Subject: Patrol robot for our night sites

We guard depots and business parks, and we build our own field equipment. We need an outdoor security patrol robot: an upright figure on a wheeled base, with a head that turns. It should drive set rounds, film by day and in the dark, speak warnings and report by mobile network. We plan 50 a year.

It has to pass gates 700 mm wide and turn round on a path 1.2 m wide. For our vans it may be 950 mm long and 1,000 mm high, and 70 kg at most, since two people load it by hand. It should keep up 0.8 m/s, climb ramps of 12 degrees and clear 40 mm of debris under its belly. A patrol lasts 12 hours, half of it in the dark, in rain and dust (IP54), from -10 to 45 °C. The head must look 90 degrees to either side.

Our charging posts are already in the ground. Each has two sprung fingers, 6 mm thick, 110 mm apart and 126 mm above the ground, which reach out 40 mm. They give 29.4 V at 5 A.

People will be near it. If its front touches someone it must stop, even when its computers have hung. A bystander must be able to stop it by hand, and a guard must then be able to roll it aside. On site, one technician should reach the SIM card and the fuses without lifting the robot.

We are a sheet-metal and assembly shop with two fitters for this job. We have no injection moulding and can't take on tools of that kind.

## Design

**What the path and the ramp ask of the wheels**

I start with the 1.2 m path, because it decides the steering. Steered front wheels on a wheelbase of 385 mm, turned 35 degrees, put the turning centre 385/tan 35 = 550 mm from the middle of the rear axle. With half the body's width added, the robot sweeps a circle of more than 1.7 m. So I drive four fixed wheels and steer by skidding. The farthest corner is then a bumper end, about 0.55 m from the middle of the wheelbase, and the robot turns in about 1.1 m.

Skidding costs torque. I estimate 56 kg but size drives and handholds for 62 kg, or 608 N. On the 12 degree ramp that needs 608 x sin 12 = 126 N, or 5.7 N m a side at the 90 mm rear wheel. Turning on the spot is worse. If all the grip acted sideways at a friction of 0.8, a side would need 0.8 x 608 x 0.193/0.44 x 0.09 = 19 N m. Part of the slip runs fore and aft, so I expect about 15.

One 200 W motor a side gives 0.64 N m x 28 x 0.88 = 15.8 N m rated and 24 N m peak. At 3,000 rpm the 28:1 gearhead turns at 107 rpm, which is 1.0 m/s. Four small wheel motors would be the alternative, but when one wheel lifts its motor is idle, while a belt sends the whole side's torque to the wheel that still grips.

The motors reach 188 mm inward from flanges only 180 mm apart, so they can't face each other. One lies forward and one aft. An 8 mm pitch belt joins each motor to both wheels of its side. Pulleys of 26 and 22 teeth match wheel radii of 106.5 and 90 mm, so both treads run at one speed. At peak the belt pulls 24/0.028 = 857 N of its 1,700. I tension each span to 450 N, just over half of that pull, so the slack side never goes loose. An idler on the belt's back sets this by a jack screw.

Each axle runs in two 6204 bearings in a turned aluminium housing that reaches into the wheel's barrel. The outer bearing is then only 17 mm from the middle of the front tread and 36 mm from the rear one. The wheels are sand-cast A356, which at 100 of each size needs only a pattern, with 6 mm of bonded rubber.

**A steel tub, because that is the shop's trade**

The frame is one 3 mm S235 sheet bent to a U, with end plates, nose and tail aprons and two side sills welded on. Bolted profiles would need many joints and separate panels to keep water out; the tub is both frame and box. Its deck and its battery tray close on foam seals, and clinched standoffs set the squeeze.

The battery follows from the patrol. Driving half the time and lit half the time, I add up 53.6 W with both cameras on day and night, so 12 hours take 643 Wh, or 27.6 Ah with a tenth held back. A 25.9 V, 27 Ah pack holds 699 Wh, of which I use 90 %, or 629, so it falls a little short. It suits the posts' 29.4 V and refills in under six hours at 5 A. It lies on the tray, low between the axles, and drops out through the floor with the motor driver on top of it.

**Touching someone**

The contact stop has to work without software. A stainless tube as wide as the robot slides back 12 mm against two springs, and still leaves 25 mm for fingers between it and the nose. A tube of 450 mm would leave the outer 90 mm of each side without feeling. After 2 mm, either of two inductive switches opens the stop loop. That loop also holds two stop buttons, 600 mm up on the back and 540 mm up on the chest, because one on the back alone would be out of reach from the front. It cuts the wheel drives and the neck, and the spring-applied brakes close.

The hardest steady push is both drives at peak against a post under one end: 2 x 24/0.09 = 530 N, at 300 mm from the middle, or 160 N m of yaw. A plain guide as long as the 66 mm yoke would jam once friction passed 66/(2 x 300) = 0.11, which grit soon gives. I use a ball rail whose block bears 350 N m. The same push bends the tube over the 265 mm from its rod, by 140 N m. A tube of 20 x 4 mm would come to its yield point, at 205 MPa; one of 25 x 4 mm sees 116.

At 0.1 m/s the robot travels 3.5 mm in the 35 ms before the brakes bite, then 1.3 mm more on half the grip of dry ground. That uses 4.8 of the 10 mm left, or 6.3 down the 12 degree ramp; 0.2 m/s would take 12 even on the level. From full speed no bumper of this depth is enough, so scanner and sonars slow the robot to 0.1 m/s within 0.6 m of anything.

That slowing needs the computers. So a timer on the control board, apart from its controller, opens the stop loop within 0.2 s when the controller or the navigation computer hangs. Even from 1.0 m/s and on half the grip, the robot then halts in 200 + 35 + 125 = 360 mm, or 515 down the ramp, short of those 0.6 m. A separate fuse feeds a brake release button, ahead of key and contactor, so the stopped robot can be rolled away.

**Skins without injection moulds**

At 50 a year without injection moulding, I vacuum-form the large smooth covers in 3 mm ABS. Pieces with bosses, laps and ribs, such as the torso halves and arms, are sintered in PA12. A single cover over the base would have to come off past the torso to reach a wheel. I split it into a fixed hood and two side pods. Each pod plugs in on four pegs in rubber grommets and is locked by two screws from the side, 87 mm up, since screws from below would be awkward to reach on site. They pull the pod against steel lugs on the sill.

The skirt under the torso has a front half that comes off with two screws. Behind it are the router with its SIM, the computers and the control board. A slot in the tail, 12 mm high, takes the charging fingers. The nickel-plated brass contacts lie about 21 mm inside, with centres 110 mm apart and 126 mm up.

**A body that lifts out whole**

The torso hangs on two 30 x 60 aluminium profile posts on a 10 mm foot. The foot is 200 x 150 with 30 mm corners, so it measures 226 mm across and passes the skirt's 240 mm opening. The fitters can therefore build and wire mast, torso and head on a bench.

A sideways push on the head can't exceed what tips the robot, about 608 x 0.26/0.85 = 190 N. That puts some 115 N m on the foot, or 480 N on each of two M6 screws 120 mm from the other pair.

The neck's spindle runs in two 6005 bearings, in the same housing as the axles use. Swinging 4 kg at 120 mm up to 40 degrees a second in 0.2 s takes 0.2 N m, and the geared motor gives 2. Rubber-sleeved pins stop the head just past 90 degrees. The head's cables pass the spindle's 16 mm bore with slack to twist.

All leads to the upper body pass one keyed 26-way plug on the mast's foot. Leads pass the deck and the tub's end plates through grommets, with a hole for each.

**Order of work**

Frame, axle cartridges, tub electrics, motors and belts go together first, then bumper slide, deck, scanner and wheels. Hood, collar and rear skirt are bonded in one jig and lowered on. The bumper follows, then the upper body drops in and is screwed from the open belly. Door, battery tray and pods come last. Battery, belts and motors are a workshop job on trestles.

**Check against the brief**

Six needs below are still missed in part, and the model that follows doesn't have what they call for: folding handles, a larger battery with a heater, a higher charging slot, a softer bumper or lower speed, a contact edge on the tail and a reserve battery for the brakes. All of them hold up its release.

- Size: met, 630 wide of 700, 863 long of 950, 900 high of 1,000; a contact edge on the tail will make it 878 long.
- Mass: met, estimated at 56 kg of 70, and about 60 with 3.4 kg more battery, handles and contact edge; 62 kg would pass too. Safe handholds are missed: they are bars welded against the aprons, so fingers hook under them but can't close round. Folding handles that a hand can close round must replace them. Where these fold away, clear of bumper and belly, and how the aprons carry 310 N at each has to be worked out.
- Turning: not shown yet. About 1.1 m leaves 50 mm a side on the path, but uneven wheel loads move the turning centre, and 56 mm rearward would use that up. It has to be worked out from the centre of mass. On very grippy ground the torque nears the 24 N m peak; motor heating is to be tested.
- Speed and ramp: met, 1.0 m/s against 0.8, and 5.7 N m against 15.8.
- Belly: met, 46 mm against 40 under the tray's screw heads, and 43 on half-worn treads. The rear bearing flanges, 50 mm up, leave little to gain.
- Patrol: missed, narrowly with a new pack and widely in the cold or with an old one. A new one in mild weather gives 11.7 hours by the sum; to be tested. Cold or aged to 80 %, the pack lasts 9.4 hours, and an old pack on a winter night is both. So it must grow to 27.6/(0.8 x 0.8) = 43 Ah, and by a tenth for margin to 47: about 3.4 kg more, 9.4 hours to refill and, if only its length grows, 400 mm in a hatch of 430. Room for its plugs and leads, with the contactor close behind them, has to be worked out. Driving half the time is my assumption, which the buyer must confirm: driving throughout takes 69.3 W, so a new pack lasts 9.1 hours and 47 Ah is too little.
- IP54 and -10 to 45 °C: to be tested. Some tub screw holes are closed only by their clamped heads; if they leak, they need sealing washers. Charging in frost is missed: a lithium pack mustn't be charged below 0 °C, so it needs a heater.
- Head: met, 90 degrees each way. The camera that turns with it sees by day and by night, because the one in the fixed chest only looks forward.
- Set rounds, filming, warnings and reports: scanner, navigation computer, both cameras, two speakers and a 4G router are fitted; to be tested.
- Charging posts: the positions match, but a finger has only 3 mm above and below it, which half-worn treads use up. The slot needs a higher, flared mouth; docking on uneven ground is then to be tested.
- Stop on contact: partly met at the front, missed at the tail. A push of about 45 N (two springs of 1.6 N/mm, squeezed by 14 mm) anywhere across the front cuts the drives without any computer, and from 0.1 m/s the robot halts within the stroke. But someone who steps in front of it at 1.0 m/s, too near for it to slow, is still pushed: it runs on for 35 mm before the brakes bite and some 60 mm after, or 125 on half the grip and 280 if that is down the ramp. This stays open: a deeper, softer bumper, or a lower speed among people if the buyer allows it, has to be worked out. The bumper's ends pass some 20 mm under the corner sonars' axes; whether they echo there is to be tested, and if so these sonars must sit higher. The tail needs a contact edge in the loop, 15 mm thick, and the charge contacts must move out by as much, because only 19 mm of the posts' fingers stay outside the tail. They would then stand where their slot's liner is, so that slot has to be worked out anew.
- Stop by hand: met, by one button on the back and one on the chest.
- Rolling aside: missed when the battery is flat. It is possible while the battery has charge to open the brakes and a hand holds the release button in. The push that it takes to turn the gearheads is to be tested. A small reserve battery must feed the release when the main one is flat; its place, its charging in the cold and how its feed is kept apart from the main one have to be worked out.
- Site access: met. The SIM and the control board's fuse are behind two screws; the three main fuses are behind the left pod, whose two screws are reached from the side. A fuse in the 12 V converter would be inside the tub, a workshop job, so the converter limits its current electronically and has none; the 10 A main fuse guards it.
- 50 a year in this shop: no injection tool is needed, only forming moulds and casting patterns; the two fitters' hours are to be tested on the first robots.

design.py (build123d, millimetres) builds the pieces and their assembly, and ends with product, the parts list, where each made piece names the folder of its shop programs. Its other words: bodies: what moves as one, the first standing still; joins: how the copies of a body hold; joints: a tree, each at 0 in the pose drawn; stops: copies that meet at the end of a range; couples: gears, screws, belts and cables; rolls: how it runs on the floor; springs: their two ends; cables: drawn only; order: each copy with the way it comes from, and how far; show: about six seconds of the product at work; along: threaded on before the wire is fixed; yearly: how many are made in a year; spec: the ratings, loads, sizes and flows of such a product; drives: what moves each axis. Part 1 of 5:

FILE: design.py
"""Outdoor security patrol robot: skid-steered four-wheel base, torso on a mast, panning head. It faces -Y; its left is +X."""
import functools
import math

from build123d import *


# ---------------------------------------------------------------- skin
RIM_Z, SEAM_X, SEAM_GAP, BOND, PAINT = 72, 203, 0.25, 0.1, 0.06
HOOD_WALL, POD_WALL, COLLAR_WALL, SKIRT_WALL, DOME_WALL, BAND_WALL, PRINT_WALL = 3, 3, 3, 3, 3, 3, 3
EDGE_R = 6  # on the edges of formed covers
# The base's side outline from nose to tail: share of its half length, share of its height.
ARCH = [(-1, 0), (-0.989, 0.2), (-0.958, 0.39), (-0.888, 0.57), (-0.76, 0.725), (-0.55, 0.865), (-0.28, 0.962), (0, 1),
        (0.28, 0.98), (0.55, 0.895), (0.76, 0.75), (0.888, 0.585), (0.958, 0.4), (0.989, 0.205), (1, 0)]
# Sections of the base: x at the rim, inward lean, nose y, tail y, top z, slope of the skin there.
HOOD_ROWS = [(0, 0, -390, 393, 317, 0), (105, 0, -384, 391, 316, 3), (210, 0, -367, 383, 313, 6)]
POD_ROWS = [(196, 0, -370, 385, 315, 10), (228, 0.8, -363, 376, 308, 17), (255, 2, -352, 362, 293, 30), (276, 3.3, -339, 345, 272, 46),
            (291, 4.4, -319, 320, 245, 65), (300, 5.2, -290, 287, 210, 79), (304, 5.6, -250, 245, 170, 87)]
FRONT_Y, REAR_Y, FRONT_R, REAR_R = -207, 178, 106.5, 90
WHEEL_X, FRONT_W, REAR_W, TREAD, SPOKES = 267, 112, 75, 6, 6
# Wheel arches: centre y, half length, top z. They stand proud of the side and widen toward it.
FRONT_ARCH, REAR_ARCH = (-199, 125, 235), (179, 110, 190)
ARCH_X, ARCH_RISE, ARCH_DRAFT, ARC_WIDTH, ARC_LAND, COVER_RIM = 313, 9, 10, 9, 1.5, 7
# The collar's outline at the bib's fold (x, y), its draft, and the slopes of deck and bib.
COLLAR_PLAN = [(0, -336), (42, -321), (83, -285), (124, -200), (166, -80), (184, 30), (180, 120), (142, 191), (75, 231), (0, 240)]
FOLD_Y, FOLD_Z, COLLAR_DRAFT, DECK_SLOPE, BIB_SLOPE = -285, 315, 9, 4, 44
COLLAR_FOOT_Z, COLLAR_TRIM_Z, COLLAR_TRIM_Y, COLLAR_TRIM_SLOPE, COLLAR_BORE = 176, 243, -282, 36, 300
STRIP, STRIP_TAPE = (2, 10), 0.3  # the light strip's edges under the collar's top, and its adhesive tape
WAIST_Z, TORSO_Z, TORSO_TOP, TORSO_R, WAIST_R = 458, 474, 661, 153, 144
SKIRT_DRAFT, SKIRT_FLARE, SKIRT_BLEND = 1.6, 17, 14  # the skirt widens by the flare toward the deck, mostly within the blend's height
HEAD_R, HEAD_Z, DOME_Z, BAND_Z, BAND_R, BAND_BEVEL, CROWN_R, HALO_R, CROWN_LINES, TOP_Z = 158, 691, 695, 666, 144, 13, 112, 85, 20, 900
EYE_Z, EYE_W, EYE_H, EYE_RIM = 753, 190, 72, 4
BUBBLE_R, BALL_R, MIC_Z, MIC_W = 38, 27, 704, 10
SHOULDER_Y, SHOULDER_Z, ARM_SWING, ARM_FACE, DISC_X, DISC_R = -9, 603, 9, 188, 197, 27
# Sections of an arm, from its top down: height over the shoulder, inner x, outer x, half width.
ARM_ROWS = [(58, 182, 186, 3), (55, 175, 189, 13), (47, 167, 192, 24), (32, 161, 196, 35), (0, 158, 200, 48), (-40, 160, 202, 55), (-80, 162, 200, 55),
            (-120, 164, 194, 48), (-152, 165, 186, 36), (-169, 167, 181, 23), (-177, 170, 178, 12), (-180, 173, 176, 3)]
ARM_STEP = -76
LENS_Z, LENS_D, PLATE_W, PLATE_Z = 599, 57, 69, (509, 637)
LAMP_Z, LAMP_D, HEADLAMP, TAIL_LAMP = 218, 48, (121, -360), (160, 372)
SLOT_Z, SLOT_W, SLOT_H, SLOT_BACK, SCANNER_TILT = 126, 232, 12, 371, 10  # the scanner's window leans, so that it throws no echo back
SONAR_D, CORNER_SONAR, NOSE_SONAR_Z, TAIL_SONAR_Z = 12, (240, 126), 223, 321
BUMPER_Y, BUMPER_Z, BUMPER_X, BUMPER_D = -451, 92, 313, 25  # as wide as the robot; at full stroke 25 mm stay free behind it
KINK_X, KINK_BACK, KINK_UP = (40, 100), 12, 6  # the bumper's middle is set back and up

# ---------------------------------------------------------------- frame
PLATE_T, TUB_X, FLOOR_Z, TUB_TOP, TUB_Y, END_Y = 3, 143, 54, 228, (-265, 270), (-260, 265)
APRON_Z, APRON_X, APRON_Y, LIP, SILL_X, SILL_Y = 74, 135, (-374, 383), 22, 296, 55
APRON_TOP, WALL_X, FLOOR_TOP = APRON_Z + PLATE_T, TUB_X - PLATE_T, FLOOR_Z + PLATE_T
NOSE_SCREW, TAIL_SCREW = (110, -366), (110, 375)
SIDE_SCREW, SIDE_LUG = (290, 26, 87), (269, 26)  # a pod's screws go in from the side, into lugs on the sill
# The deck seats on standoffs in the tub's top flanges, which set the squeeze of its seal.
TUB_LIP_X, LID_Z, LID_T, LID_SCREW_X, LID_SCREW_Y = 118, 232, 4, 126, (-250, -150, -50, 50, 150, 250)
LID_TOP, LID_SEAL, LID_SEAL_X = LID_Z + LID_T, (8, 6), 134
# Deck, collar, skirt and torso are the electronics bay. The collar's edge and a bulkhead behind the bib stand on a foam strip, which shuts out the wheel wells.
BAY_SEAL, BULKHEAD_Y, BULKHEAD_T = (12, 10), -254, 4
# The battery tray closes a hatch in the floor. It seats on standoffs, which set the squeeze of its seal.
HATCH, HATCH_SEAL, TRAY_GAP, TRAY_SCREW_OUT, TRAY_RIM = (220, 430), (8, 3), 2, 14, 22
TRAY_TOP = FLOOR_Z - TRAY_GAP
SILL_NOTCH = (57, 72)  # dirt falls through it
GRIP, GRIP_X, GRIP_Y = (18, 80), 110, (-350, 355)  # two people lift the robot by four round bars under nose and tail: diameter, length
CLEAR = {3: 3.4, 4: 4.5, 5: 5.5, 6: 6.6, 8: 9}  # ISO 273 medium
PITCH = {3: 0.5, 4: 0.7, 5: 0.8, 6: 1, 8: 1.25}
SINK, CLINCH_HOLE, STANDOFF_HOLE = {4: 9.2, 5: 11.4, 8: 18.2}, {4: 5.4}, {3: 4.2, 5: 7.1}  # for ISO 10642 heads, clinch nuts and clinch standoffs
WELD_NUT, WELD_HOLE, WELD_COLLAR = {4: (9, 3.5), 5: (10, 4), 6: (11, 5)}, {4: 6, 5: 7, 6: 8}, 0.7  # DIN 929: across flats and height; the hole for its collar
PIN_PRESS = 0.03  # an ISO 2338 pin's hole is reamed so much under size

# ---------------------------------------------------------------- wheel drive
# Along an axle, z = 0 is the tub's outer face.
BEARING_OD, SPIGOT_HOLE, FLANGE_D, FLANGE_T, FLANGE_PCD, HOUSING_D, HOUSING_L = 47, 56, 80, 12, 68, 58, 68  # bore for 6204 and 6005
SPIGOT_D = SPIGOT_HOLE - 0.2
CLIP_D, CLIP_T, CLIP_GROOVE, SEAL_D, SEAL_W = 49.5, 1.75, 1.85, 40, 7  # DIN 472 47; seal DIN 3760 25 x 40 x 7
BEARING_Z, BEARING_W, SHOULDER_AT, SLEEVE_D, SLEEVE_L, HUB_L = (2, 44), 14, 58.3, 25, 12, 30
AXLE_D, SEAT_D, AXLE_MID_D, KEY_W, KEY_L, KEY_SINK, KEY_TOP = 20, 19, 26, 6, 22, 3.5, 12.3  # key DIN 6885 A 6 x 6
JOURNAL_D = AXLE_D + 0.01  # k6
PULLEY_Z, HUB_Z = BEARING_Z[0] - SLEEVE_L - HUB_L, BEARING_Z[1] + BEARING_W + SLEEVE_L
WASHER_D, WASHER_T = 30, 4
BELT_PITCH, BELT_W, BELT_BACK, BELT_CORD, BELT_LENGTH = 8, 25, 2.4, 0.69, 1064  # HTD 8M; it pulls 560 N at rated and 860 N at peak torque, and bears 1700
FRONT_TEETH, REAR_TEETH = 26, 22  # as the wheels' diameters, so that both treads run at one speed
# A side gets 0.64 N m x 28 x 0.88 = 15.8 N m at 1.0 m/s, and 24 N m at the driver's limit. Turning 62 kg on the spot on dry asphalt takes 15 N m.
MOTOR_TEETH, DRIVE_RATED, DRIVE_PEAK, DRIVE_SPEED = 22, 15.8, 24, 640
MOTOR_X, MOTOR_Z, MOTOR_Y, MOTOR_PLATE_T = 90, 170, {1: -135, -1: 105}, 5
GEARHEAD_PILOT, GEARHEAD_PCD, GEARHEAD_SHAFT = 40, 52, 14  # 60 mm planetary flange
SPACERS = [(-46, 25), (46, 25), (0, -50)]  # the last lies inside the belt's loop
# The idler's stud has flats that run in a slot. A jack screw pushes its slider down until each span pulls 450 N; then its own screw clamps it.
IDLER_D, IDLER_Y, IDLER_TRAVEL, IDLER_SPIGOT, IDLER_FLATS = 70, {1: -68, -1: 34}, 6, 18, 14
SLIDER, JACK_LUG, JACK_X, JACK_L = (22, 50, 16), (20, 10, 20), 10, 30  # wide, high, out from the wall
BATTERY, BATTERY_Y, PAD_T, CLAMP_L, CLAMP_SCREW = (160, 230, 83), -15, 2, 120, (98, 42)
BATTERY_TOP, BATTERY_SOCKETS = TRAY_TOP + PAD_T + BATTERY[2], 62
CLAMP_PAD_T, PAD_SQUEEZE = 5, 1.5
STUD_L, STUD_FLANGE = 12, (6.5, 0.8)  # ISO 13918 PT M5: welded on, so that no hole passes the tray's seal
CLAMP_Z = BATTERY_TOP + CLAMP_PAD_T - PAD_SQUEEZE

# ---------------------------------------------------------------- mast and neck
FOOT, FOOT_CORNER, FOOT_SQUARE, FOOT_PIN, POST, POST_X, POST_BORES = (200, 150, 10), 30, 120, (35, 58), (30, 60), 75, 30
POST_Z, NECK_Z, NECK_T, NECK_PLATE, TORSO_SCREW = LID_TOP + FOOT[2], 626, 6, (230, 190), (100, 64)
NECK_TOP = NECK_Z + NECK_T
MODULE, GEAR_TEETH, PINION_TEETH, GEAR_Z, GEAR_W, BACKLASH = 1.5, 56, 28, 637, 10, 0.12
PINION_Y = MODULE * (GEAR_TEETH + PINION_TEETH) / 2
SPINDLE_D, SPINDLE_BORE, SPINDLE_PILOT, SPINDLE_FLANGE, SPINDLE_PCD, NECK_BEARING_W = 25, 16, 30, 64, 48, 12
FLAG_T, FLAG_R, FLAG_W, PAN, BUFFER_R, BUFFER_D, STOP_PIN_D, HOME_R = 3, 62, 14, 90, 56, 14, 8, 54
HEAD_PLATE_Z, HEAD_PLATE_T, HEAD_PLATE_D, HEAD_PLATE_PCD = BAND_Z + BAND_WALL, 3, 240, 210
PANEL, PANEL_Z, PANEL_SCREW_Z, UNIT_HOLES = (180, 130, 3), 400, 55, (90, 60)
SHOULDER_END, SHOULDER_D, SHOULDER_PCD, SHOULDER_THREAD, SHOULDER_BORE, SHOULDER_WEB, SHOULDER_WAY = 168, 36, 26, 10, 14, 15, 36
SHOULDER_L, SHOULDER_BALL = SHOULDER_END - POST_X - POST[0] / 2, (44, 13)  # the ball's diameter, and its middle from the end
SHOULDER_PIN_R, SHOULDER_PIN_IN, PIN_D, PIN_L = 9.5, 7, 6, 26
SPINDLE_GROOVE, NECK_SHAFT_D = (23.9, 1.3), 8  # DIN 471 25

# ---------------------------------------------------------------- nose, tail and electrics
# The bumper rides on a ball rail, so that a push on either end can't jam it. It is the last resort: scanner and sonars slow the robot to 0.1 m/s within 0.6 m of anything.
# Its switches open the stop loop. From 0.1 m/s the brakes bite after 35 ms, or 3.5 mm, and need 1.3 more on half the grip; the bumper gives 10 after it trips.
ROD_X, ROD_D, ROD_PLAY, ROD_Z, ROD_IN, TRAVEL, TRIP = 35, 16, 0.5, BUMPER_Z + KINK_UP, 32, 12, 2
ROD_LOCK = (6.5, 6)  # a set screw stands in this hole of each rod
# Rail HGR20T, block HGH20HA: it bears 350 N m in yaw, and a push on one cap gives 160. Two pins take that moment from the rail into the apron.
RAIL, RAIL_PITCH, RAIL_PIN, BLOCK, BLOCK_GAP, BLOCK_HOLES = (20, 106, 17.5), 60, (88, 12), (44, 92.2, 30), 4.6, (32, 50)
YOKE_X, YOKE_Y, YOKE_T, YOKE_Z, YOKE_GRUB, SPRING_L = 48, -360, 66, (80, 112), 14, 27
BLOCK_Y, RAIL_Y, SWITCH_Y = YOKE_Y + YOKE_T / 2, YOKE_Y + (YOKE_T + TRAVEL) / 2, YOKE_Y + TRIP
CAGE_X, CAGE_Y, CAGE_WALL, CAGE_LANE, CAGE_BORE, CAGE_THREAD, CAGE_SCREW_X, CAGE_SCREW_Y = 70, (-373, -263), 16, (47, 31), 17.5, 15, 62, (-335, -277)
SCANNER_Y, SCANNER_TOP, SCANNER_HOLES, BRACKET_SCREW = -324, 172, 36, (18, 200)
SPEAKER_D, SPEAKER_EARS, NOSE_SPEAKER, TAIL_SPEAKER = 57, 68, (100, -303), (100, 305)
# One stop button stands in the round patch on the back, one in the chest plate. Key switch, charge socket and brake release lie in three cups in the skirt, behind the left arm.
PANEL_HOLE, PANEL_UNIT_L, STOP_Y, WELL_WALL = 22.4, 30, 141, 2.5
CUP_ANGLE, CUP_PLACES, CUP_FLOOR, CUP_BORE, CUP_D = 26, [(-19, 432), (-19, 390), (19, 411)], 146, 33, 38  # each cup: aside, height
CARRIER_Y, CARRIER_SCREW_X, CONTACT, CONTACT_X, CARRIER_T = 362, 45, (90, 18, 5), 55, 8
FAN_X, FAN_Z, FAN_HOLES, FAN_HOOD, FAN_HOOD_SEAT = 62, 185, 50, (64, 28), 5
CONTACTOR_AT, FUSE_AT, CONVERTER_AT, BOX_HOLES = (-50, 110), (100, 128), (55, 135), 44
MAST_SOCKET_Y = 5  # on the mast's foot
LOOM_X, LOOM_PITCH, LOOM_CLIP_Y = 45, 6, (85, -105)  # the two minus leads that run the tub's length are clipped under the deck, away from the belts
# Every lead leaves the bay through the deck, and the tub through an end plate. It has its own hole in each grommet: name and diameter, round the ring.
GROMMET_D, GROMMET_RING, GROMMET_GRIP = 30, 19, 0.4
LID_GROMMETS = {"Board": (62, -215), "Front deck": (-62, -215), "Left deck": (88, 185), "Right deck": (-88, 185)}
NOSE_GROMMETS, TAIL_GROMMETS = {"Nose": (-62, 135)}, {"Tail": (0, 150), "Upper tail": (0, 200)}
NOSE_WAYS = {"left bumper": 3, "left lamp": 3, "scanner": 5, "right lamp": 3, "right bumper": 3, "sonar": 3, "speaker": 3}
GROMMET_WAYS = {"Board": {"key": 4, "minus": 4, "driver": 4, "12 V": 5}, "Front deck": {**NOSE_WAYS, "brake": 3}, "Nose": NOSE_WAYS,
                "Left deck": {"key": 4, "release": 3, "speaker": 3, "left lamp": 3, "left sonar": 3, "left fan": 2.5, "charge": 4, "brake": 3},
                "Right deck": {"right fan": 2.5, "right sonar": 3, "right lamp": 3, "contactor": 4},
                "Tail": {"to fuse": 5, "key": 4, "release": 3, "right contact": 3, "from fuse": 5, "left contact": 3},
                "Upper tail": {"left fan": 2.5, "left lamp": 3, "right lamp": 3, "right fan": 2.5, "right sonar": 3, "left sonar": 3, "speaker": 3}}
BOARD, BOARD_Y, BOARD_INSET, BOARD_Z, COMPUTER_Y = (140, 90), -135, 5, LID_Z + 12, 140
# The control board's plugs, about its middle. No two are alike.
PLUGS = {"supply": (63, 15), "contactor": (63, -3), "fans": (63, -22), "bumper": (-48, -39), "sonar": (-22, -39), "lamps": (18, -39), "trim": (37.5, -39), "stop": (52.5, -38),
         "driver": (-48, 39), "link": (-24, 39), "encoder": (18, 39), "neck": (46, 39)}
EYE_BOARD, EYE_BOARD_Y, EYE_BOARD_HOLES, EYE_PLUG, BOARD_T, BOARD_CORNER = (150, 36), -84, 22, 10, 1.6, 3


# ================================================================ bodies that the covers are cut from
def tan(degrees):
    return math.tan(math.radians(degrees))


def polar(r, degrees):
    return r * math.cos(math.radians(degrees)), r * math.sin(math.radians(degrees))


def room(x0, x1, y0, y1, z0, z1):
    """The box between these planes."""
    return Solid.make_box(x1 - x0, y1 - y0, z1 - z0, Plane((x0, y0, z0)))


def rod(d, start, way, length):
    return Solid.make_cylinder(d / 2, length, Plane(start, z_dir=way))


def turned(profile):
    """A round piece about Z from its (diameter, z) corners."""
    with BuildPart() as piece:
        with BuildSketch(Plane.XZ):
            Polygon(*[(d / 2, z) for d, z in profile], align=None)
        revolve(axis=Axis.Z)
    return piece.part


def tube(bore, d, z0, z1):
    return turned([(bore, z0), (d, z0), (d, z1), (bore, z1)])


def tapped(d, start, way, depth):
    """A blind thread with its pilot hole."""
    core, end = round(d - PITCH[d], 1), depth + 3 * PITCH[d]
    return turned([(0, 0), (d, 0), (d, depth), (core, depth), (core, end), (0, end + core * 0.3)]).moved(Plane(start, z_dir=way).location)


def at(point, z=(0, 0, 1), x=None):
    """A place with its z axis along z."""
    return Plane(point, x_dir=x or ((0, 0, 1) if abs(z[0]) > 0.999 else (1, 0, 0) if abs(z[0]) < 1e-9 else None), z_dir=z).location


def ring_of(pcd, count=4, start=45):
    return [polar(pcd / 2, start + k * 360 / count) for k in range(count)]


def grid(dx, dy, x=0, y=0):
    return [(x + i * dx / 2, y + j * dy / 2) for i in (1, -1) for j in (1, -1)]


def bent(line, t, r):
    """The section of a bent sheet: t thick about a line of square corners, inside radius r."""
    ways = [Vector(b[0] - a[0], b[1] - a[1]).normalized() for a, b in zip(line, line[1:])]
    sides, radii = {1: [], -1: []}, []
    for k, point in enumerate(line):
        before, after = ways[max(k - 1, 0)], ways[min(k, len(ways) - 1)]
        turn = round(before.cross(after).Z)
        left = Vector(-before.Y, before.X) + Vector(-after.Y, after.X) * abs(turn)
        for s in sides:
            sides[s].append(Vector(*point) + left * (s * t / 2))
            if turn:
                radii.append((sides[s][-1], r if s == turn else r + t))
    with BuildSketch() as section:
        Polygon(*sides[-1], *sides[1][::-1], align=None)
        for corner, radius in radii:
            fillet(section.vertices().sort_by_distance(corner)[0], radius)
    return section.sketch


def grown(points, by, closed=False):
    """An outline that runs clockwise, moved outward."""
    n, out = len(points), []
    for k, (u, v) in enumerate(points):
        a, b = (points[k - 1], points[(k + 1) % n]) if closed else (points[max(k - 1, 0)], points[min(k + 1, n - 1)])
        du, dv = b[0] - a[0], b[1] - a[1]
        out.append((u - by * dv / math.hypot(du, dv), v + by * du / math.hypot(du, dv)))
    return out


def base_section(row, off, side=1):
    """One arch of the base, off outside the skin. It runs on below the rim."""
    x, lean, nose, tail, top, slope = row
    along, across = polar(off, slope)
    line = [(-u * nose if u < 0 else u * tail, RIM_Z + w * (top - RIM_Z)) for u, w in ARCH]
    line = grown([(nose - 2, RIM_Z - 40), *line, (tail + 2, RIM_Z - 40)], along)
    points = [Vector(side * (x + across - (z - RIM_Z) * tan(lean)), y, z) for y, z in line]
    return Wire([Edge.make_spline(points, parameters=list(range(len(points)))), Edge.make_line(points[-1], points[0])])


@functools.cache
def hood_body(off=0):
    return Solid.make_loft([base_section(r, off, -1) for r in HOOD_ROWS[:0:-1]] + [base_section(r, off) for r in HOOD_ROWS])


@functools.cache
def pod_body(off=0):
    return Solid.make_loft([base_section(r, off) for r in POD_ROWS])


def arch_outline(arch, off, x):
    """A wheel arch: two upright legs under a half circle."""
    y, r, spring = arch[0], arch[1] + off, arch[2] - arch[1]
    a, b, c, d = (Vector(x, y + s * r, z) for s, z in ((-1, RIM_Z - 60), (-1, spring), (1, spring), (1, RIM_Z - 60)))
    return Wire([Edge.make_line(a, b), Edge.make_three_point_arc(b, (x, y, spring + r), c), Edge.make_line(c, d), Edge.make_line(d, a)])


def arch_cone(arch, off=0):
    return Solid.make_loft([arch_outline(arch, off + (ARCH_X - x) * tan(ARCH_DRAFT), x) for x in (240, 320)], ruled=True)


def arch_opening(arch):
    return Solid.extrude(Face(arch_outline(arch, -ARC_WIDTH - COVER_RIM + 4, 240)), (90, 0, 0))


def collar_outline(z, off):
    plan = [*((-x, y) for x, y in COLLAR_PLAN), *COLLAR_PLAN[-2:0:-1]]
    points = grown(plan, off + (FOLD_Z - z) * tan(COLLAR_DRAFT), closed=True)
    points = points[len(COLLAR_PLAN) - 3:] + points[:len(COLLAR_PLAN) - 3]
    steps = [math.dist(a, b) for a, b in zip(plan, plan[1:] + plan[:1])]
    steps = steps[len(COLLAR_PLAN) - 3:] + steps[:len(COLLAR_PLAN) - 3]
    return Wire([Edge.make_spline([Vector(x, y, z) for x, y in points], periodic=True, parameters=[sum(steps[:k]) for k in range(len(steps) + 1)])])


def collar_cone(off=0, z0=COLLAR_FOOT_Z - 20, z1=370):
    return Solid.make_loft([collar_outline(z, off) for z in (z0, z1)], ruled=True)


def collar_plane(slope, off=0):
    return Plane((0, FOLD_Y, FOLD_Z), x_dir=(1, 0, 0), z_dir=(0, *polar(1, 90 + slope))).offset(off)


@functools.cache
def collar_body(off=0, top=None, radius=0):
    """The collar's cone under its deck and bib."""
    with BuildPart() as body:
        add(collar_cone(off))
        for slope in (DECK_SLOPE, BIB_SLOPE):
            split(bisect_by=collar_plane(slope, off if top is None else top), keep=Keep.BOTTOM)
        if radius:
            fillet([e for face in body.faces().filter_by(GeomType.PLANE).sort_by(Axis.Z)[1:] for e in face.edges()], radius)
    return body.part.solid()


DECK_Z = FOLD_Z - FOLD_Y * tan(DECK_SLOPE)  # the collar's deck on the torso's axis
ON_DECK = Location((0, 0, DECK_Z), (DECK_SLOPE, 0, 0))


@functools.cache
def skirt_body(off=0):
    """Circles that turn from the deck's slope to level as they rise."""
    top = WAIST_Z - DECK_Z
    radius = lambda h: TORSO_R + (top - h) * tan(SKIRT_DRAFT) + SKIRT_FLARE * math.exp(-h / SKIRT_BLEND)
    rings = []
    for h in (-6, -1, 5, 12, 20, 29, 39, 50, 62, 76, 91, 107, top):
        out, rise = polar(off, math.degrees(math.atan((radius(h - 0.5) - radius(h + 0.5)))))
        lean = DECK_SLOPE * math.cos(math.pi / 2 * max(h, 0) / top) ** 2
        rings.append(Wire.make_circle(radius(h) + out, Plane((0, 0, DECK_Z + h + (off if h == top else rise)), x_dir=(1, 0, 0), z_dir=(0, *polar(1, 90 + lean)))))
    body = Solid.make_loft(rings)
    return body.fillet(max(EDGE_R + off, 1), body.faces().sort_by(Axis.Z)[-1].edges())


def ball(off=0):
    return Solid.make_sphere(HEAD_R + off, Plane((0, 0, HEAD_Z), x_dir=(0, 1, 0)))


def stadium(w, h, plane, depth):
    """A slot w x h about the plane's origin, drawn out along its normal."""
    with BuildPart() as slot:
        with BuildSketch(plane):
            SlotOverall(max(w, h), min(w, h), rotation=90 * (h > w))
        extrude(amount=depth)
    return slot.part


def eye_prism(off=0):
    return stadium(EYE_W + 2 * off, EYE_H + 2 * off, Plane((0, -40, EYE_Z), x_dir=(1, 0, 0), z_dir=(0, -1, 0)), 140)


@functools.cache
def arm_body(off=0):
    """The left arm hanging straight, z = 0 at the shoulder."""
    rows = ARM_ROWS[2:-2] if off else ARM_ROWS
    return Solid.make_loft([Wire.make_ellipse(half + off, (x1 - x0) / 2 + off, Plane(((x0 + x1) / 2, 0, z), x_dir=(0, 1, 0), z_dir=(0, 0, 1))) for z, x0, x1, half in rows])


def on_skin(body, start, way):
    """The plane on a body's skin where a line from inside leaves it; its z points out."""
    hits = body.find_intersection_points(Axis(start, way))
    point, normal = max(hits, key=lambda hit: hit[0].dot(Vector(way)))
    return Plane(point, z_dir=normal if normal.dot(Vector(way)) > 0 else -normal)


def other_side(part):
    with BuildPart() as other:
        add(part.mirror(Plane.YZ))
    return other.part


def both_sides(x, *rest):
    return [(x, *rest), (-x, *rest)]


ABOVE_RIM = room(-400, 400, -500, 500, RIM_Z, 400)
UP = (Align.CENTER, Align.CENTER, Align.MIN)


# ================================================================ base covers
@functools.cache
def corner_sonar(end):
    return on_skin(pod_body(), (CORNER_SONAR[0], 0, CORNER_SONAR[1]), (0, end, 0))


@functools.cache
def collar_sonar(end):
    return on_skin(collar_body(), (0, 0, TAIL_SONAR_Z) if end > 0 else (0, 0, NOSE_SONAR_Z), (0, end, 0))


@functools.cache
def strip_lead():
    """Where the light strip's lead goes into the collar."""
    return on_skin(collar_body(), (0, 0, FOLD_Z + (COLLAR_PLAN[-1][1] - FOLD_Y) * tan(DECK_SLOPE) - STRIP[1] + 1.8), (0, 1, 0))


def sonar_hole(plane):
    return rod(SONAR_D, plane.origin - plane.z_dir * 8, plane.z_dir, 12)


LAMPS = [(x, y, LAMP_Z) for x, y in both_sides(*HEADLAMP) + both_sides(*TAIL_LAMP)]
LAMP_HOLE, LAMP_L, SADDLE_D, ROD_HOLE, LEAD_HOLE = LAMP_D + 0.5, 64, 60, ROD_D + 8, 4  # 4 mm of air round each rod


@functools.cache
def hood_opening():
    """Where the collar's wall passes through the hood, seen from above."""
    seam = Compound(hood_body(-HOOD_WALL).intersect(collar_cone(BOND)).solids()).solid()
    edge = max(seam.faces(), key=lambda f: f.center().Z).outer_wire()
    return Wire([Edge.make_spline([Vector((p := edge @ (k / 72)).X, p.Y, 0) for k in range(72)], periodic=True)])


def make_hood():
    with BuildPart() as hood:
        add(hood_body())
        add(hood_body(-HOOD_WALL), mode=Mode.SUBTRACT)
        add(room(-SEAM_X, SEAM_X, -500, 500, RIM_Z, 400), mode=Mode.INTERSECT)
        add(Solid.extrude(Face(hood_opening()), (0, 0, 400)), mode=Mode.SUBTRACT)
        for x, y, z in LAMPS:
            add(rod(LAMP_HOLE, (x, y * 0.75, z), (0, y, 0), 120), mode=Mode.SUBTRACT)
        for end in (-1, 1):  # scanner slot in the nose, charging slot in the tail
            add(stadium(SLOT_W, SLOT_H, Plane((0, end * 350, SLOT_Z), x_dir=(1, 0, 0), z_dir=(0, end, 0)), 60), mode=Mode.SUBTRACT)
        for x in (-ROD_X, ROD_X):
            add(rod(ROD_HOLE, (x, -370, ROD_Z), (0, -1, 0), 30), mode=Mode.SUBTRACT)
    return hood.part


NOSE_SLOT = Plane((0, -SLOT_BACK, SLOT_Z), x_dir=(1, 0, 0), z_dir=(0, *polar(1, 180 + SCANNER_TILT)))
TAIL_SLOT = Plane((0, SLOT_BACK, SLOT_Z), x_dir=(1, 0, 0), z_dir=(0, 1, 0))


def slot_liner(back):
    """Gives a slot its depth; bonded behind the hood's skin."""
    level = Plane(back.origin, x_dir=(1, 0, 0), z_dir=(0, back.origin.Y, 0)).offset(-5)
    with BuildPart() as liner:
        add(stadium(SLOT_W + 2 * PRINT_WALL, SLOT_H + 2 * PRINT_WALL, level, 30))
        add(stadium(SLOT_W, SLOT_H, level, 30), mode=Mode.SUBTRACT)
        add(hood_body(-HOOD_WALL - BOND), mode=Mode.INTERSECT)
        split(bisect_by=back)
    return liner.part


def make_nose_slot_liner():
    return slot_liner(NOSE_SLOT)


def make_tail_slot_liner():
    return slot_liner(TAIL_SLOT)


def make_scanner_window():
    """Dark acrylic that passes infrared."""
    return stadium(SLOT_W + 2 * PRINT_WALL, SLOT_H + 2 * PRINT_WALL, Plane.XY, WINDOW_T)


@functools.cache
def make_left_pod():
    with BuildPart() as pod:
        add(pod_body())
        add(pod_body(-POD_WALL), mode=Mode.SUBTRACT)
        add(room(SEAM_X + SEAM_GAP, 400, -500, 500, RIM_Z, 400), mode=Mode.INTERSECT)
        for arch in (FRONT_ARCH, REAR_ARCH):
            add(arch_opening(arch), mode=Mode.SUBTRACT)
        for end in (-1, 1):
            add(sonar_hole(corner_sonar(end)), mode=Mode.SUBTRACT)
        for hole in side_screw_holes():
            add(hole, mode=Mode.SUBTRACT)
    return pod.part


def make_right_pod():
    return other_side(make_left_pod())


def arch_bevel(arch):
    """What lies under the bevel that rises from the pod's skin to a wheel cover's edge."""
    y, r, spring = arch[0], arch[1], arch[2] - arch[1]
    drops = [(spring - RIM_Z + 12) * share for share in (1, 0.5)]
    stations = [*[(180, drop) for drop in drops], *[(a, 0) for a in range(180, -1, -15)], *[(0, drop) for drop in drops[::-1]]]
    sections = []
    for angle, drop in stations:
        way = Vector(0, *polar(1, angle))
        foot, edge = (on_skin(pod_body(rise), Vector(240, y, spring - drop) + way * (r + off + (ARCH_X - 240) * tan(ARCH_DRAFT)), Vector(1, 0, 0) - way * tan(ARCH_DRAFT)).origin
                      for rise, off in ((ARC_LAND, 0), (ARCH_RISE - 0.5, -ARC_WIDTH)))
        a, b = foot + (foot - edge) * 0.3, edge + (edge - foot) * 0.3
        sections.append(Wire.make_polygon([a, b, b - Vector(30, 0, 0), a - Vector(30, 0, 0)]))
    return Solid.make_loft(sections)


@functools.cache
def wheel_arc(arch):
    """The trim that bevels a wheel cover's edge."""
    with BuildPart() as arc:
        add(arch_cone(arch))
        add(arch_cone(arch, -ARC_WIDTH), mode=Mode.SUBTRACT)
        add(ABOVE_RIM, mode=Mode.INTERSECT)
        add(pod_body(BOND), mode=Mode.SUBTRACT)
        add(arch_bevel(arch), mode=Mode.INTERSECT)
    return arc.part


@functools.cache
def wheel_cover(arch):
    with BuildPart() as hollow:
        add(arch_cone(arch, -ARC_WIDTH - COVER_RIM))
        add(room(0, 400, -500, 500, RIM_Z - 5, 400), mode=Mode.INTERSECT)
        add(pod_body(ARCH_RISE - PRINT_WALL), mode=Mode.INTERSECT)
    with BuildPart() as cover:
        add(arch_cone(arch, -ARC_WIDTH - BOND))
        add(ABOVE_RIM, mode=Mode.INTERSECT)
        add(pod_body(ARCH_RISE), mode=Mode.INTERSECT)
        add(hollow.part, mode=Mode.SUBTRACT)
        add(pod_body(BOND), mode=Mode.SUBTRACT)
    return cover.part


def make_front_left_arc():
    return wheel_arc(FRONT_ARCH)


def make_front_right_arc():
    return other_side(wheel_arc(FRONT_ARCH))


def make_rear_left_arc():
    return wheel_arc(REAR_ARCH)


def make_rear_right_arc():
    return other_side(wheel_arc(REAR_ARCH))


def make_front_left_cover():
    return wheel_cover(FRONT_ARCH)


def make_front_right_cover():
    return other_side(wheel_cover(FRONT_ARCH))


def make_rear_left_cover():
    return wheel_cover(REAR_ARCH)


def make_rear_right_cover():
    return other_side(wheel_cover(REAR_ARCH))


def make_collar():
    """z = 0 on its deck."""
    with BuildPart() as shell:
        add(collar_body(radius=EDGE_R))
        add(collar_body(-COLLAR_WALL, radius=EDGE_R - COLLAR_WALL), mode=Mode.SUBTRACT)
        with BuildSketch(Plane.YZ) as below:  # trimmed just over the tub's deck, and lower toward the nose
            Polygon((COLLAR_TRIM_Y - 120, 100), (300, 100), (300, COLLAR_TRIM_Z), (COLLAR_TRIM_Y, COLLAR_TRIM_Z),
                    (COLLAR_TRIM_Y - 120, COLLAR_TRIM_Z - 120 * tan(COLLAR_TRIM_SLOPE)), align=None)
            fillet(below.vertices().sort_by_distance((COLLAR_TRIM_Y, COLLAR_TRIM_Z))[0], 10)
        extrude(amount=300, both=True, mode=Mode.SUBTRACT)
        for plane, d in collar_holes():
            add(rod(d, plane.origin + plane.z_dir, -plane.z_dir, 6), mode=Mode.SUBTRACT)
    with BuildPart() as collar:
        add(shell.part.moved(ON_DECK.inverse()))
        Cylinder(COLLAR_BORE / 2, 20, mode=Mode.SUBTRACT)
    return collar.part


def collar_holes():
    return [(collar_sonar(-1), SONAR_D), (collar_sonar(1), SONAR_D), (strip_lead(), LEAD_HOLE)]


def make_collar_light():
    with BuildPart() as strip:
        add(collar_body(3, -STRIP[0]))
        add(collar_cone(STRIP_TAPE, COLLAR_FOOT_Z - 30, 380), mode=Mode.SUBTRACT)
        add(collar_body(6, -STRIP[1]), mode=Mode.SUBTRACT)
    return strip.part


def make_bulkhead():
    """Closes the collar behind the bib."""
    with BuildPart() as bulkhead:
        add(room(-200, 200, BULKHEAD_Y - BULKHEAD_T / 2, BULKHEAD_Y + BULKHEAD_T / 2, COLLAR_TRIM_Z, 400))
        add(collar_body(-COLLAR_WALL - BOND, radius=EDGE_R - COLLAR_WALL - BOND), mode=Mode.INTERSECT)
    return bulkhead.part


# The skirt's front half is the bay's door. Its seams carry on the torso's, behind the arms; two screws free it, and it slides off forward down the collar's deck
SKIRT_BORE, DOOR_SCREW, DOOR_SEAL, DOOR_SQUEEZE = 240, (-25, 414), (3, 6), 1
FRAME_LAP, FRAME_LAND, FRAME_CURB, FRAME_R, DOOR_BOSS, DOOR_WASHER = 22, 12, 22, 164, (11, 10), (8, 1)
CUP_WAY, DOOR_WAY = (*polar(1, CUP_ANGLE), 0), (0, *polar(1, 180 + DECK_SLOPE))
CUPS = [Rot(0, 0, CUP_ANGLE) * at((CUP_FLOOR, aside, z), (1, 0, 0)) for aside, z in CUP_PLACES]


@functools.cache
def skirt_shell(outer, inner):
    with BuildPart() as shell:
        add(skirt_body(outer))
        add(skirt_body(inner), mode=Mode.SUBTRACT)
        split(bisect_by=collar_plane(DECK_SLOPE, BOND))
        add(rod(SKIRT_BORE, (0, 0, WAIST_Z - 20), (0, 0, 1), 30), mode=Mode.SUBTRACT)
    return shell.part


@functools.cache
def door_screws():
    y, z = DOOR_SCREW
    return [on_skin(skirt_body(), (0, y, z), (s, 0, 0)).location for s in (1, -1)]


def door_edge(ahead, behind, low, high):
    """Seen from the side, an L along the door's seam and its foot."""
    a, b, over = SHOULDER_Y + ahead, SHOULDER_Y + behind, lambda y, h: (y, DECK_Z + y * tan(DECK_SLOPE) + h)
    with BuildPart() as zone:
        with BuildSketch(Plane.YZ):
            Polygon(over(-200, low), over(b, low), (b, WAIST_Z + 1), (a, WAIST_Z + 1), over(a, high), over(-200, high), align=None)
        extrude(amount=200, both=True)
    return zone.part


def make_skirt():
    with BuildPart() as skirt:
        add(skirt_shell(0, -SKIRT_WALL))
        split(bisect_by=Plane((0, SHOULDER_Y + SEAM_GAP, 0), z_dir=(0, 1, 0)))
        for place in CUPS:
            add(rod(CUP_D, (0, 0, -8), (0, 0, 1), 30).moved(place), mode=Mode.SUBTRACT)
    return skirt.part


def make_skirt_door():
    with BuildPart() as door:
        add(skirt_shell(0, -SKIRT_WALL))
        split(bisect_by=Plane((0, SHOULDER_Y - SEAM_GAP, 0), z_dir=(0, -1, 0)))
        for place in door_screws():
            add(rod(CLEAR[4], (0, 0, 1), (0, 0, -1), 6).moved(place), mode=Mode.SUBTRACT)
    return door.part


SEAL_SEAT = DOOR_SQUEEZE - DOOR_SEAL[0] - SKIRT_WALL


def make_door_frame():
    """Bonded behind the skirt's edges and on the collar. It carries the door's seal, and its curb keeps the rain out of the bore."""
    with BuildPart() as hollow:
        add(skirt_body(SEAL_SEAT - PRINT_WALL))
        split(bisect_by=collar_plane(DECK_SLOPE, PRINT_WALL))
    with BuildPart() as frame:
        add(skirt_body(-SKIRT_WALL - BOND))
        split(bisect_by=collar_plane(DECK_SLOPE, BOND))
        add(room(-200, 200, -200, SHOULDER_Y + 1, 0, 500) - skirt_body(SEAL_SEAT), mode=Mode.SUBTRACT)
        add(hollow.part, mode=Mode.SUBTRACT)
        add(rod(COLLAR_BORE + 2, (0, 0, -1), (0, 0, 1), PRINT_WALL + 2).moved(ON_DECK), mode=Mode.SUBTRACT)
        add(rod(SKIRT_BORE, (0, 0, WAIST_Z - 20), (0, 0, 1), 30), mode=Mode.SUBTRACT)
        add(door_edge(-FRAME_LAP, FRAME_LAND, -1, FRAME_CURB), mode=Mode.INTERSECT)
        add(rod(2 * FRAME_R, (0, 0, 0), (0, 0, 1), 500), mode=Mode.INTERSECT)
        for place in door_screws():  # the door seats on these bosses
            add(rod(DOOR_BOSS[0], (0, 0, -SKIRT_WALL - BOND), (0, 0, -1), DOOR_BOSS[1]).moved(place))
            add(rod(INSERT_HOLE[4], (0, 0, 0), (0, 0, -1), DOOR_BOSS[1] + 1).moved(place), mode=Mode.SUBTRACT)
    return frame.part


def make_door_seal():
    """Drawn free; the door squeezes it by a third."""
    with BuildPart() as seal:
        add(skirt_shell(SEAL_SEAT + DOOR_SEAL[0], SEAL_SEAT))
        add(door_edge(-2 - DOOR_SEAL[1], -2, FRAME_CURB - 4 - DOOR_SEAL[1], FRAME_CURB - 4), mode=Mode.INTERSECT)
    return seal.part


def make_switch_panel():
    """Three cups on one flange, which is bonded behind the skirt's wall."""
    with BuildPart() as flange:
        for place in CUPS:
            add(rod(CUP_D + 10, (0, 0, -PRINT_WALL), (0, 0, 1), 20).moved(place))
        add(rod(CUP_D, (CUP_FLOOR - PRINT_WALL, 0, CUP_PLACES[2][1]), (1, 0, 0), 20).rotate(Axis.Z, CUP_ANGLE))
        add(skirt_body(-SKIRT_WALL - BOND), mode=Mode.INTERSECT)
    with BuildPart() as panel:
        for place in CUPS:
            add(rod(CUP_D - 2 * BOND, (0, 0, -1), (0, 0, 1), 20).moved(place))
        add(flange.part)
        add(skirt_body(), mode=Mode.INTERSECT)
        for place in CUPS:
            add(turned([(0, -5), (PANEL_HOLE, -5), (PANEL_HOLE, 0), (CUP_BORE - 2, 0), (CUP_BORE + 2, 20), (0, 20)]).moved(place), mode=Mode.SUBTRACT)
    return panel.part


# Hood and pod each have a rib at their open seam. A pod plugs in with four pegs, and two screws from the side lock it
RIB_T, RIB_DEPTH, RIB_GAP, RIB_ANGLES = 6, 26, 1.5, range(180, -1, -5)
PEG_ANGLES, PEG_IN, PEG_D, PEG_L, PEG_HOLE = (175, 130, 50, 5), 14, 6, 20, 10
HOOD_RIB_X, POD_RIB_X = SEAM_X - RIB_T, SEAM_X + RIB_GAP
# The corner sensors plug in with the pod, through spring contacts in the ribs. Their leads are clipped along the hood, away from the treads.
POD_PLUG_ANGLES, POD_PLUG_HOLE, POD_PLUG_BODY, LEAD_CLIP_X, LEAD_CLIP_Z, LEAD_CLIP_UP = (165, 15), 12, (16, 8), (80, 160), 166, 5


def under_skin(body, x, angles):
    return [on_skin(body, (x, 0, RIM_Z + 8), (0, *polar(1, a))).origin for a in angles]


@functools.cache
def on_rib(angles):
    line = grown([(p.Y, p.Z) for p in under_skin(hood_body(-HOOD_WALL - BOND), SEAM_X, RIB_ANGLES)], -PEG_IN)
    return [tuple(round(v) for v in line[RIB_ANGLES.index(a)]) for a in angles]


def pegs():
    return on_rib(PEG_ANGLES)


def rib(body, x, hole):
    """From x = 0 outward; its outline is the skin's at its outer face."""
    skin = [(p.Y, p.Z) for p in under_skin(body, x + RIB_T, RIB_ANGLES)]
    lines = [[(y, RIM_Z + 8 if k in (0, len(skin) - 1) else z) for k, (y, z) in enumerate(grown(skin, off))] for off in (0, -RIB_DEPTH)]
    with BuildPart() as piece:
        with BuildSketch(Plane.YZ):
            with BuildLine():
                Spline(*lines[0])
                Spline(*lines[1])
                Line(lines[0][0], lines[1][0])
                Line(lines[0][-1], lines[1][-1])
            make_face()
            circles(hole, pegs())
            circles(POD_PLUG_HOLE, on_rib(POD_PLUG_ANGLES))
        extrude(amount=RIB_T)
    return piece.part


def make_seam_rib():
    return rib(hood_body(-HOOD_WALL - BOND), HOOD_RIB_X, PEG_HOLE)


def make_pod_rib():
    return rib(pod_body(-POD_WALL - BOND), POD_RIB_X, PEG_D + BOND)


def make_peg_grommet():
    """z = 0 on the rib's outer face."""
    lip, barb, bore = PEG_HOLE + 4, PEG_HOLE + 1.4, PEG_D - 0.2
    return turned([(bore, -RIB_T - RIB_GAP), (barb - 2, -RIB_T - RIB_GAP), (barb, -RIB_T), (PEG_HOLE, -RIB_T), (PEG_HOLE, 0), (lip, 0), (lip, RIB_GAP), (bore + 2, RIB_GAP), (bore, 0)])


def make_pod_contact():
    """Plug and socket have one outline; z = 0 where they meet."""
    (d, length), nose, back = POD_PLUG_BODY, POD_PLUG_HOLE - BOND, RIB_GAP / 2 + RIB_T
    return turned([(0, 0), (nose - 1, 0), (nose, 0.5), (nose, back), (d, back), (d, back + length - 2), (d - 4, back + length), (0, back + length)])


@functools.cache
def lead_clips():
    """Inside nose and tail, left then right, from the middle outward; z points in, and x along the lead."""
    skins = [on_skin(hood_body(-HOOD_WALL - 2 * BOND), (s * x, 0, LEAD_CLIP_Z), (0, end, 0)) for end in (-1, 1) for s in (1, -1) for x in LEAD_CLIP_X]
    return [at(p.origin, -p.z_dir, p.z_dir.cross(Vector(0, 0, 1))) for p in skins]


def make_lead_clip():
    with BuildPart() as clip:
        Cylinder(7, 1.5, align=UP)
        Box(8, 6, LEAD_CLIP_UP + 3, align=UP)
        add(rod(3.2, (-4, 0, LEAD_CLIP_UP), (1, 0, 0), 8), mode=Mode.SUBTRACT)
        add(room(-4, 4, -1, 1, LEAD_CLIP_UP, LEAD_CLIP_UP + 3), mode=Mode.SUBTRACT)
    return clip.part


def make_loom_clip():
    """For two leads side by side, along x."""
    with BuildPart() as clip:
        Box(20, 20, 1.5, align=UP)
        Box(8, LOOM_PITCH + 8, LEAD_CLIP_UP + 4, align=UP)
        for y in (LOOM_PITCH / 2, -LOOM_PITCH / 2):
            add(rod(4.2, (-4, y, LEAD_CLIP_UP), (1, 0, 0), 8), mode=Mode.SUBTRACT)
            add(room(-4, 4, y - 1.5, y + 1.5, LEAD_CLIP_UP, LEAD_CLIP_UP + 4), mode=Mode.SUBTRACT)
    return clip.part


INSERT_HOLE = {4: 5, 5: 6}


def shell_mount(block, skin, screws, relief=None):
    """A block that is bonded into the shell's rim and stands on the frame."""
    with BuildPart() as mount:
        add(block)
        if relief:
            add(relief, mode=Mode.SUBTRACT)
        add(skin, mode=Mode.INTERSECT)
        for x, y in screws:
            add(rod(INSERT_HOLE[5], (x, y, APRON_TOP), (0, 0, 1), 12), mode=Mode.SUBTRACT)
    return mount.part


def make_nose_rail():
    return shell_mount(room(-125, 125, -400, NOSE_SCREW[1] + 8, APRON_TOP, APRON_TOP + 24), hood_body(-HOOD_WALL - BOND), both_sides(*NOSE_SCREW),
                       room(-95, 95, -376, -350, 0, 200) + room(-50, 50, -410, -350, APRON_TOP + 11, 200))


def make_tail_rail():
    return shell_mount(room(-125, 125, TAIL_SCREW[1] - 8, 400, APRON_TOP, APRON_TOP + 24), hood_body(-HOOD_WALL - BOND), both_sides(*TAIL_SCREW), room(-85, 85, 350, 381, 0, 200))


def side_screw_holes():
    """Through the left pod and its block, with a seat for each head."""
    x, y, z = SIDE_SCREW
    return [turned([(0, -20), (CLEAR[6], -20), (CLEAR[6], 0), (12, 0), (12, 20), (0, 20)]).moved(at((x, v, z), (1, 0, 0))) for v in (y, -y)]


@functools.cache
def make_left_block():
    """Its inner face seats on the sill's lugs."""
    x, y = SIDE_LUG[0] + JACK_LUG[1] / 2, SIDE_LUG[1]
    with BuildPart() as block:
        add(shell_mount(room(x, 320, -y - 14, y + 14, APRON_TOP, APRON_TOP + 30), pod_body(-POD_WALL - BOND), [], room(260, x + 18, -y + 10, y - 10, 0, 200)))
        for hole in side_screw_holes():
            add(hole, mode=Mode.SUBTRACT)
    return block.part


def make_right_block():
    return other_side(make_left_block())

@functools.cache
def lamp_saddle(lamp):
    """Lengthens a lamp's seat behind the hood."""
    x, y = lamp
    with BuildPart() as saddle:
        add(rod(SADDLE_D, (x, y * 0.7, LAMP_Z), (0, y, 0), 140))
        add(rod(LAMP_D + 2 * BOND, (x, y * 0.7, LAMP_Z), (0, y, 0), 140), mode=Mode.SUBTRACT)
        add(hood_body(-HOOD_WALL - BOND), mode=Mode.INTERSECT)
        add(hood_body(-HOOD_WALL - 9), mode=Mode.SUBTRACT)
    return saddle.part


def make_front_left_saddle():
    return lamp_saddle(HEADLAMP)


def make_front_right_saddle():
    return other_side(lamp_saddle(HEADLAMP))


def make_rear_left_saddle():
    return lamp_saddle(TAIL_LAMP)


def make_rear_right_saddle():
    return other_side(lamp_saddle(TAIL_LAMP))


# Lamps: z = 0 is the bezel's face, +z the way the light goes.
BEZEL_T, BEZEL_L, LAMP_BORE, LAMP_SEAT, LAMP_LENS, LAMP_CLIP = 5, 12, 42, 32, 33, 44.5  # the lamp goes in from behind; circlip DIN 472 42


def make_lamp_barrel():
    return turned([(LAMP_D - 1, -LAMP_L), (LAMP_D, -LAMP_L + 0.5), (LAMP_D, -BEZEL_T), (LAMP_BORE + 1, -BEZEL_T), (LAMP_BORE, -BEZEL_T - 0.5),
                   (LAMP_BORE, 0.1 - LAMP_SEAT), (LAMP_CLIP, 0.1 - LAMP_SEAT), (LAMP_CLIP, 0.1 - LAMP_SEAT - CLIP_GROOVE), (LAMP_BORE, 0.1 - LAMP_SEAT - CLIP_GROOVE),
                   (LAMP_BORE, 1 - LAMP_L), (LAMP_BORE + 2, -LAMP_L)])


def make_lamp_bezel():
    fit = LAMP_BORE + 0.09
    return turned([(fit - 1, -BEZEL_L), (fit, 0.5 - BEZEL_L), (fit, -BEZEL_T), (LAMP_D, -BEZEL_T), (LAMP_D, -3), (LAMP_D - 6, 0), (LAMP_LENS + 4, 0), (LAMP_LENS + 0.4, -3), (LAMP_LENS + 0.4, -BEZEL_L)])


def make_lamp():
    with BuildPart() as lamp:
        add(turned([(0, -LAMP_SEAT), (LAMP_BORE - 0.4, -LAMP_SEAT), (LAMP_BORE - 0.4, -BEZEL_L), (LAMP_LENS, -BEZEL_L), (LAMP_LENS, -1), (0, -1)]))
        fillet(lamp.edges().sort_by(Axis.Z)[-1], 5)
    return lamp.part


def make_sonar():
    """z = 0 on the skin."""
    return turned([(0, -22), (18, -22), (18, -4.5), (SONAR_D - 0.1, -4.5), (SONAR_D - 0.1, 0), (SONAR_D - 2, 0.6), (0, 0.6)])


# ================================================================ frame
STATIONS = [(s, y, z) for y, z in ((FRONT_Y, FRONT_R), (REAR_Y, REAR_R)) for s in (1, -1)]
CLAMP_SCREWS = grid(2 * CLAMP_SCREW[0], 2 * CLAMP_SCREW[1], 0, BATTERY_Y)
TRAY_SCREWS = [*[p for k in (-3, -1, 1, 3) for p in both_sides(HATCH[0] / 2 + TRAY_SCREW_OUT, k * 65)], *[(0, s * (HATCH[1] / 2 + TRAY_SCREW_OUT)) for s in (1, -1)]]
CAGE_SCREWS = [p for y in CAGE_SCREW_Y for p in both_sides(CAGE_SCREW_X, y)]
RAIL_SCREWS, RAIL_PINS = ([(0, RAIL_Y + s * pitch / 2) for s in (1, -1)] for pitch in (RAIL_PITCH, RAIL_PIN[0]))
DECK_SCREWS = [p for y in LID_SCREW_Y for p in both_sides(LID_SCREW_X, y)]
YOKE_GRUBS = both_sides(ROD_X, YOKE_Y + YOKE_GRUB)
SPEAKER_SCREWS = [(x, y + s * SPEAKER_EARS / 2) for x, y in (NOSE_SPEAKER, TAIL_SPEAKER) for s in (1, -1)]
FAN_SCREWS = [(s * FAN_X - k * FAN_HOLES / 2, FAN_Z + k * FAN_HOLES / 2) for s in (1, -1) for k in (1, -1)]
BOARD_SCREWS = [(i * (BOARD[0] / 2 - BOARD_INSET), j * (BOARD[1] / 2 - BOARD_INSET)) for i in (1, 0, -1) for j in (1, -1)]
POST_BOLTS = grid(2 * POST_X, POST_BORES, 0, SHOULDER_Y)


def pair_of(x, z):
    return [(x - BOX_HOLES / 2, z), (x + BOX_HOLES / 2, z)]


def circles(d, points, mode=Mode.SUBTRACT):
    """Round holes in the sketch at hand."""
    for point in points:
        add(Face(Wire.make_circle(d / 2, Plane((*point, 0)))), mode=mode)


def tip_radius(teeth):
    return teeth * BELT_PITCH / (2 * math.pi) - BELT_CORD


def belt_wheels(side, idler_z):
    """(y, z, radius of the belt's toothed face) clockwise round one belt; the idler, on its back, counts negative."""
    front, rear = (FRONT_Y, FRONT_R, tip_radius(FRONT_TEETH)), (REAR_Y, REAR_R, tip_radius(REAR_TEETH))
    top = [(MOTOR_Y[side], MOTOR_Z, tip_radius(MOTOR_TEETH)), (IDLER_Y[side], idler_z, -IDLER_D / 2 - BELT_BACK)]
    return [front, *top[::side], rear]


def belt_run(wheels, off):
    """For each wheel: where a line off outside the toothed face comes on, its middle, where it leaves, and the arc's length."""
    leave = []
    for a, b in zip(wheels, wheels[1:] + wheels[:1]):
        leave.append(math.degrees(math.atan2(b[1] - a[1], b[0] - a[0]) + math.acos((a[2] - b[2]) / math.dist(a[:2], b[:2]))))
    run = []
    for k, (y, z, r) in enumerate(wheels):
        wrap = -((leave[k - 1] - leave[k]) % 360) if r > 0 else (leave[k] - leave[k - 1]) % 360
        run.append((*[Vector(y, z) + Vector(*polar(r + off, leave[k - 1] + f * wrap)) for f in (0, 0.5, 1)], abs(math.radians(wrap) * (r + off))))
    return run


def idler_height(side):
    """Where the idler draws the stock belt taut."""
    low, high = 100, 180
    while high - low > 0.001:
        run = belt_run(belt_wheels(side, (low + high) / 2), BELT_CORD)
        length = sum(a[3] + (a[2] - b[0]).length for a, b in zip(run, run[1:] + run[:1]))
        low, high = ((low + high) / 2, high) if length > BELT_LENGTH else (low, (low + high) / 2)
    return round(low, 1)


IDLER_Z = {side: idler_height(side) for side in (1, -1)}


def make_tub():
    x, z, top = TUB_X - PLATE_T / 2, FLOOR_Z + PLATE_T / 2, TUB_TOP - PLATE_T / 2
    with BuildPart() as tub:
        with BuildSketch(Plane.XZ.offset(-TUB_Y[1])):
            add(bent([(-TUB_LIP_X, top), (-x, top), (-x, z), (x, z), (x, top), (TUB_LIP_X, top)], PLATE_T, PLATE_T))
        extrude(amount=TUB_Y[1] - TUB_Y[0])
        for side in (1, -1):
            with BuildSketch(Plane.YZ.offset(side * x)):
                for s, y, height in STATIONS[::2]:
                    circles(SPIGOT_HOLE, [(y, height)], Mode.ADD)
                    circles(CLEAR[6], [(y + u, height + v) for u, v in ring_of(FLANGE_PCD)], Mode.ADD)
                circles(WELD_HOLE[6], [(MOTOR_Y[side] + u, MOTOR_Z + v) for u, v in SPACERS], Mode.ADD)
                with Locations((IDLER_Y[side], IDLER_Z[side])):
                    RectangleRounded(IDLER_FLATS + 0.3, IDLER_SPIGOT + 2 * IDLER_TRAVEL, 3)
            extrude(amount=PLATE_T, both=True, mode=Mode.SUBTRACT)
        with BuildSketch(Plane.XY.offset(z)):
            RectangleRounded(*HATCH, 15)
            circles(STANDOFF_HOLE[5], TRAY_SCREWS, Mode.ADD)
        extrude(amount=PLATE_T, both=True, mode=Mode.SUBTRACT)
        with BuildSketch(Plane.XY.offset(top)):
            circles(STANDOFF_HOLE[5], DECK_SCREWS, Mode.ADD)
        extrude(amount=PLATE_T, both=True, mode=Mode.SUBTRACT)
    return tub.part


def end_plate(end, holes):
    with BuildPart() as plate:
        with BuildSketch(Plane.XZ.offset(-END_Y[end] - (0 if end else PLATE_T))):
            with Locations((0, FLOOR_TOP)):
                RectangleRounded(2 * WALL_X, TUB_TOP - PLATE_T - FLOOR_TOP, PLATE_T + 0.5, align=(Align.CENTER, Align.MIN))
                Rectangle(2 * TUB_LIP_X - 0.4, TUB_TOP - FLOOR_TOP, align=(Align.CENTER, Align.MIN))  # flush between the flanges
            for d, points in holes:
                circles(d, points)
        extrude(amount=PLATE_T)
    return plate.part


def make_front_plate():
    return end_plate(0, [(GROMMET_D, NOSE_GROMMETS.values()), (WELD_HOLE[5], both_sides(*BRACKET_SCREW)), (CLEAR[4], pair_of(*CONVERTER_AT))])


def make_rear_plate():
    return end_plate(1, [(GROMMET_D, TAIL_GROMMETS.values()), (56, both_sides(FAN_X, FAN_Z)), (WELD_HOLE[4], FAN_SCREWS), (CLEAR[4], pair_of(*CONTACTOR_AT) + pair_of(*FUSE_AT))])


def channel(plane, half, length, holes):
    """An outrigger with two upturned lips."""
    u, z = half - PLATE_T / 2, APRON_Z + PLATE_T / 2
    with BuildPart() as piece:
        with BuildSketch(plane):
            add(bent([(-u, APRON_Z + LIP), (-u, z), (u, z), (u, APRON_Z + LIP)], PLATE_T, PLATE_T))
        extrude(amount=length)
        with BuildSketch(Plane.XY.offset(APRON_Z)):
            for d, points in holes:
                circles(d, points, Mode.ADD)
        extrude(amount=PLATE_T, mode=Mode.SUBTRACT)
    return piece.part


def sound_holes(x, y):
    return [(x + u, y + v) for u, v in [(0, 0), *ring_of(19, 6, 0), *ring_of(38, 12, 15)]]
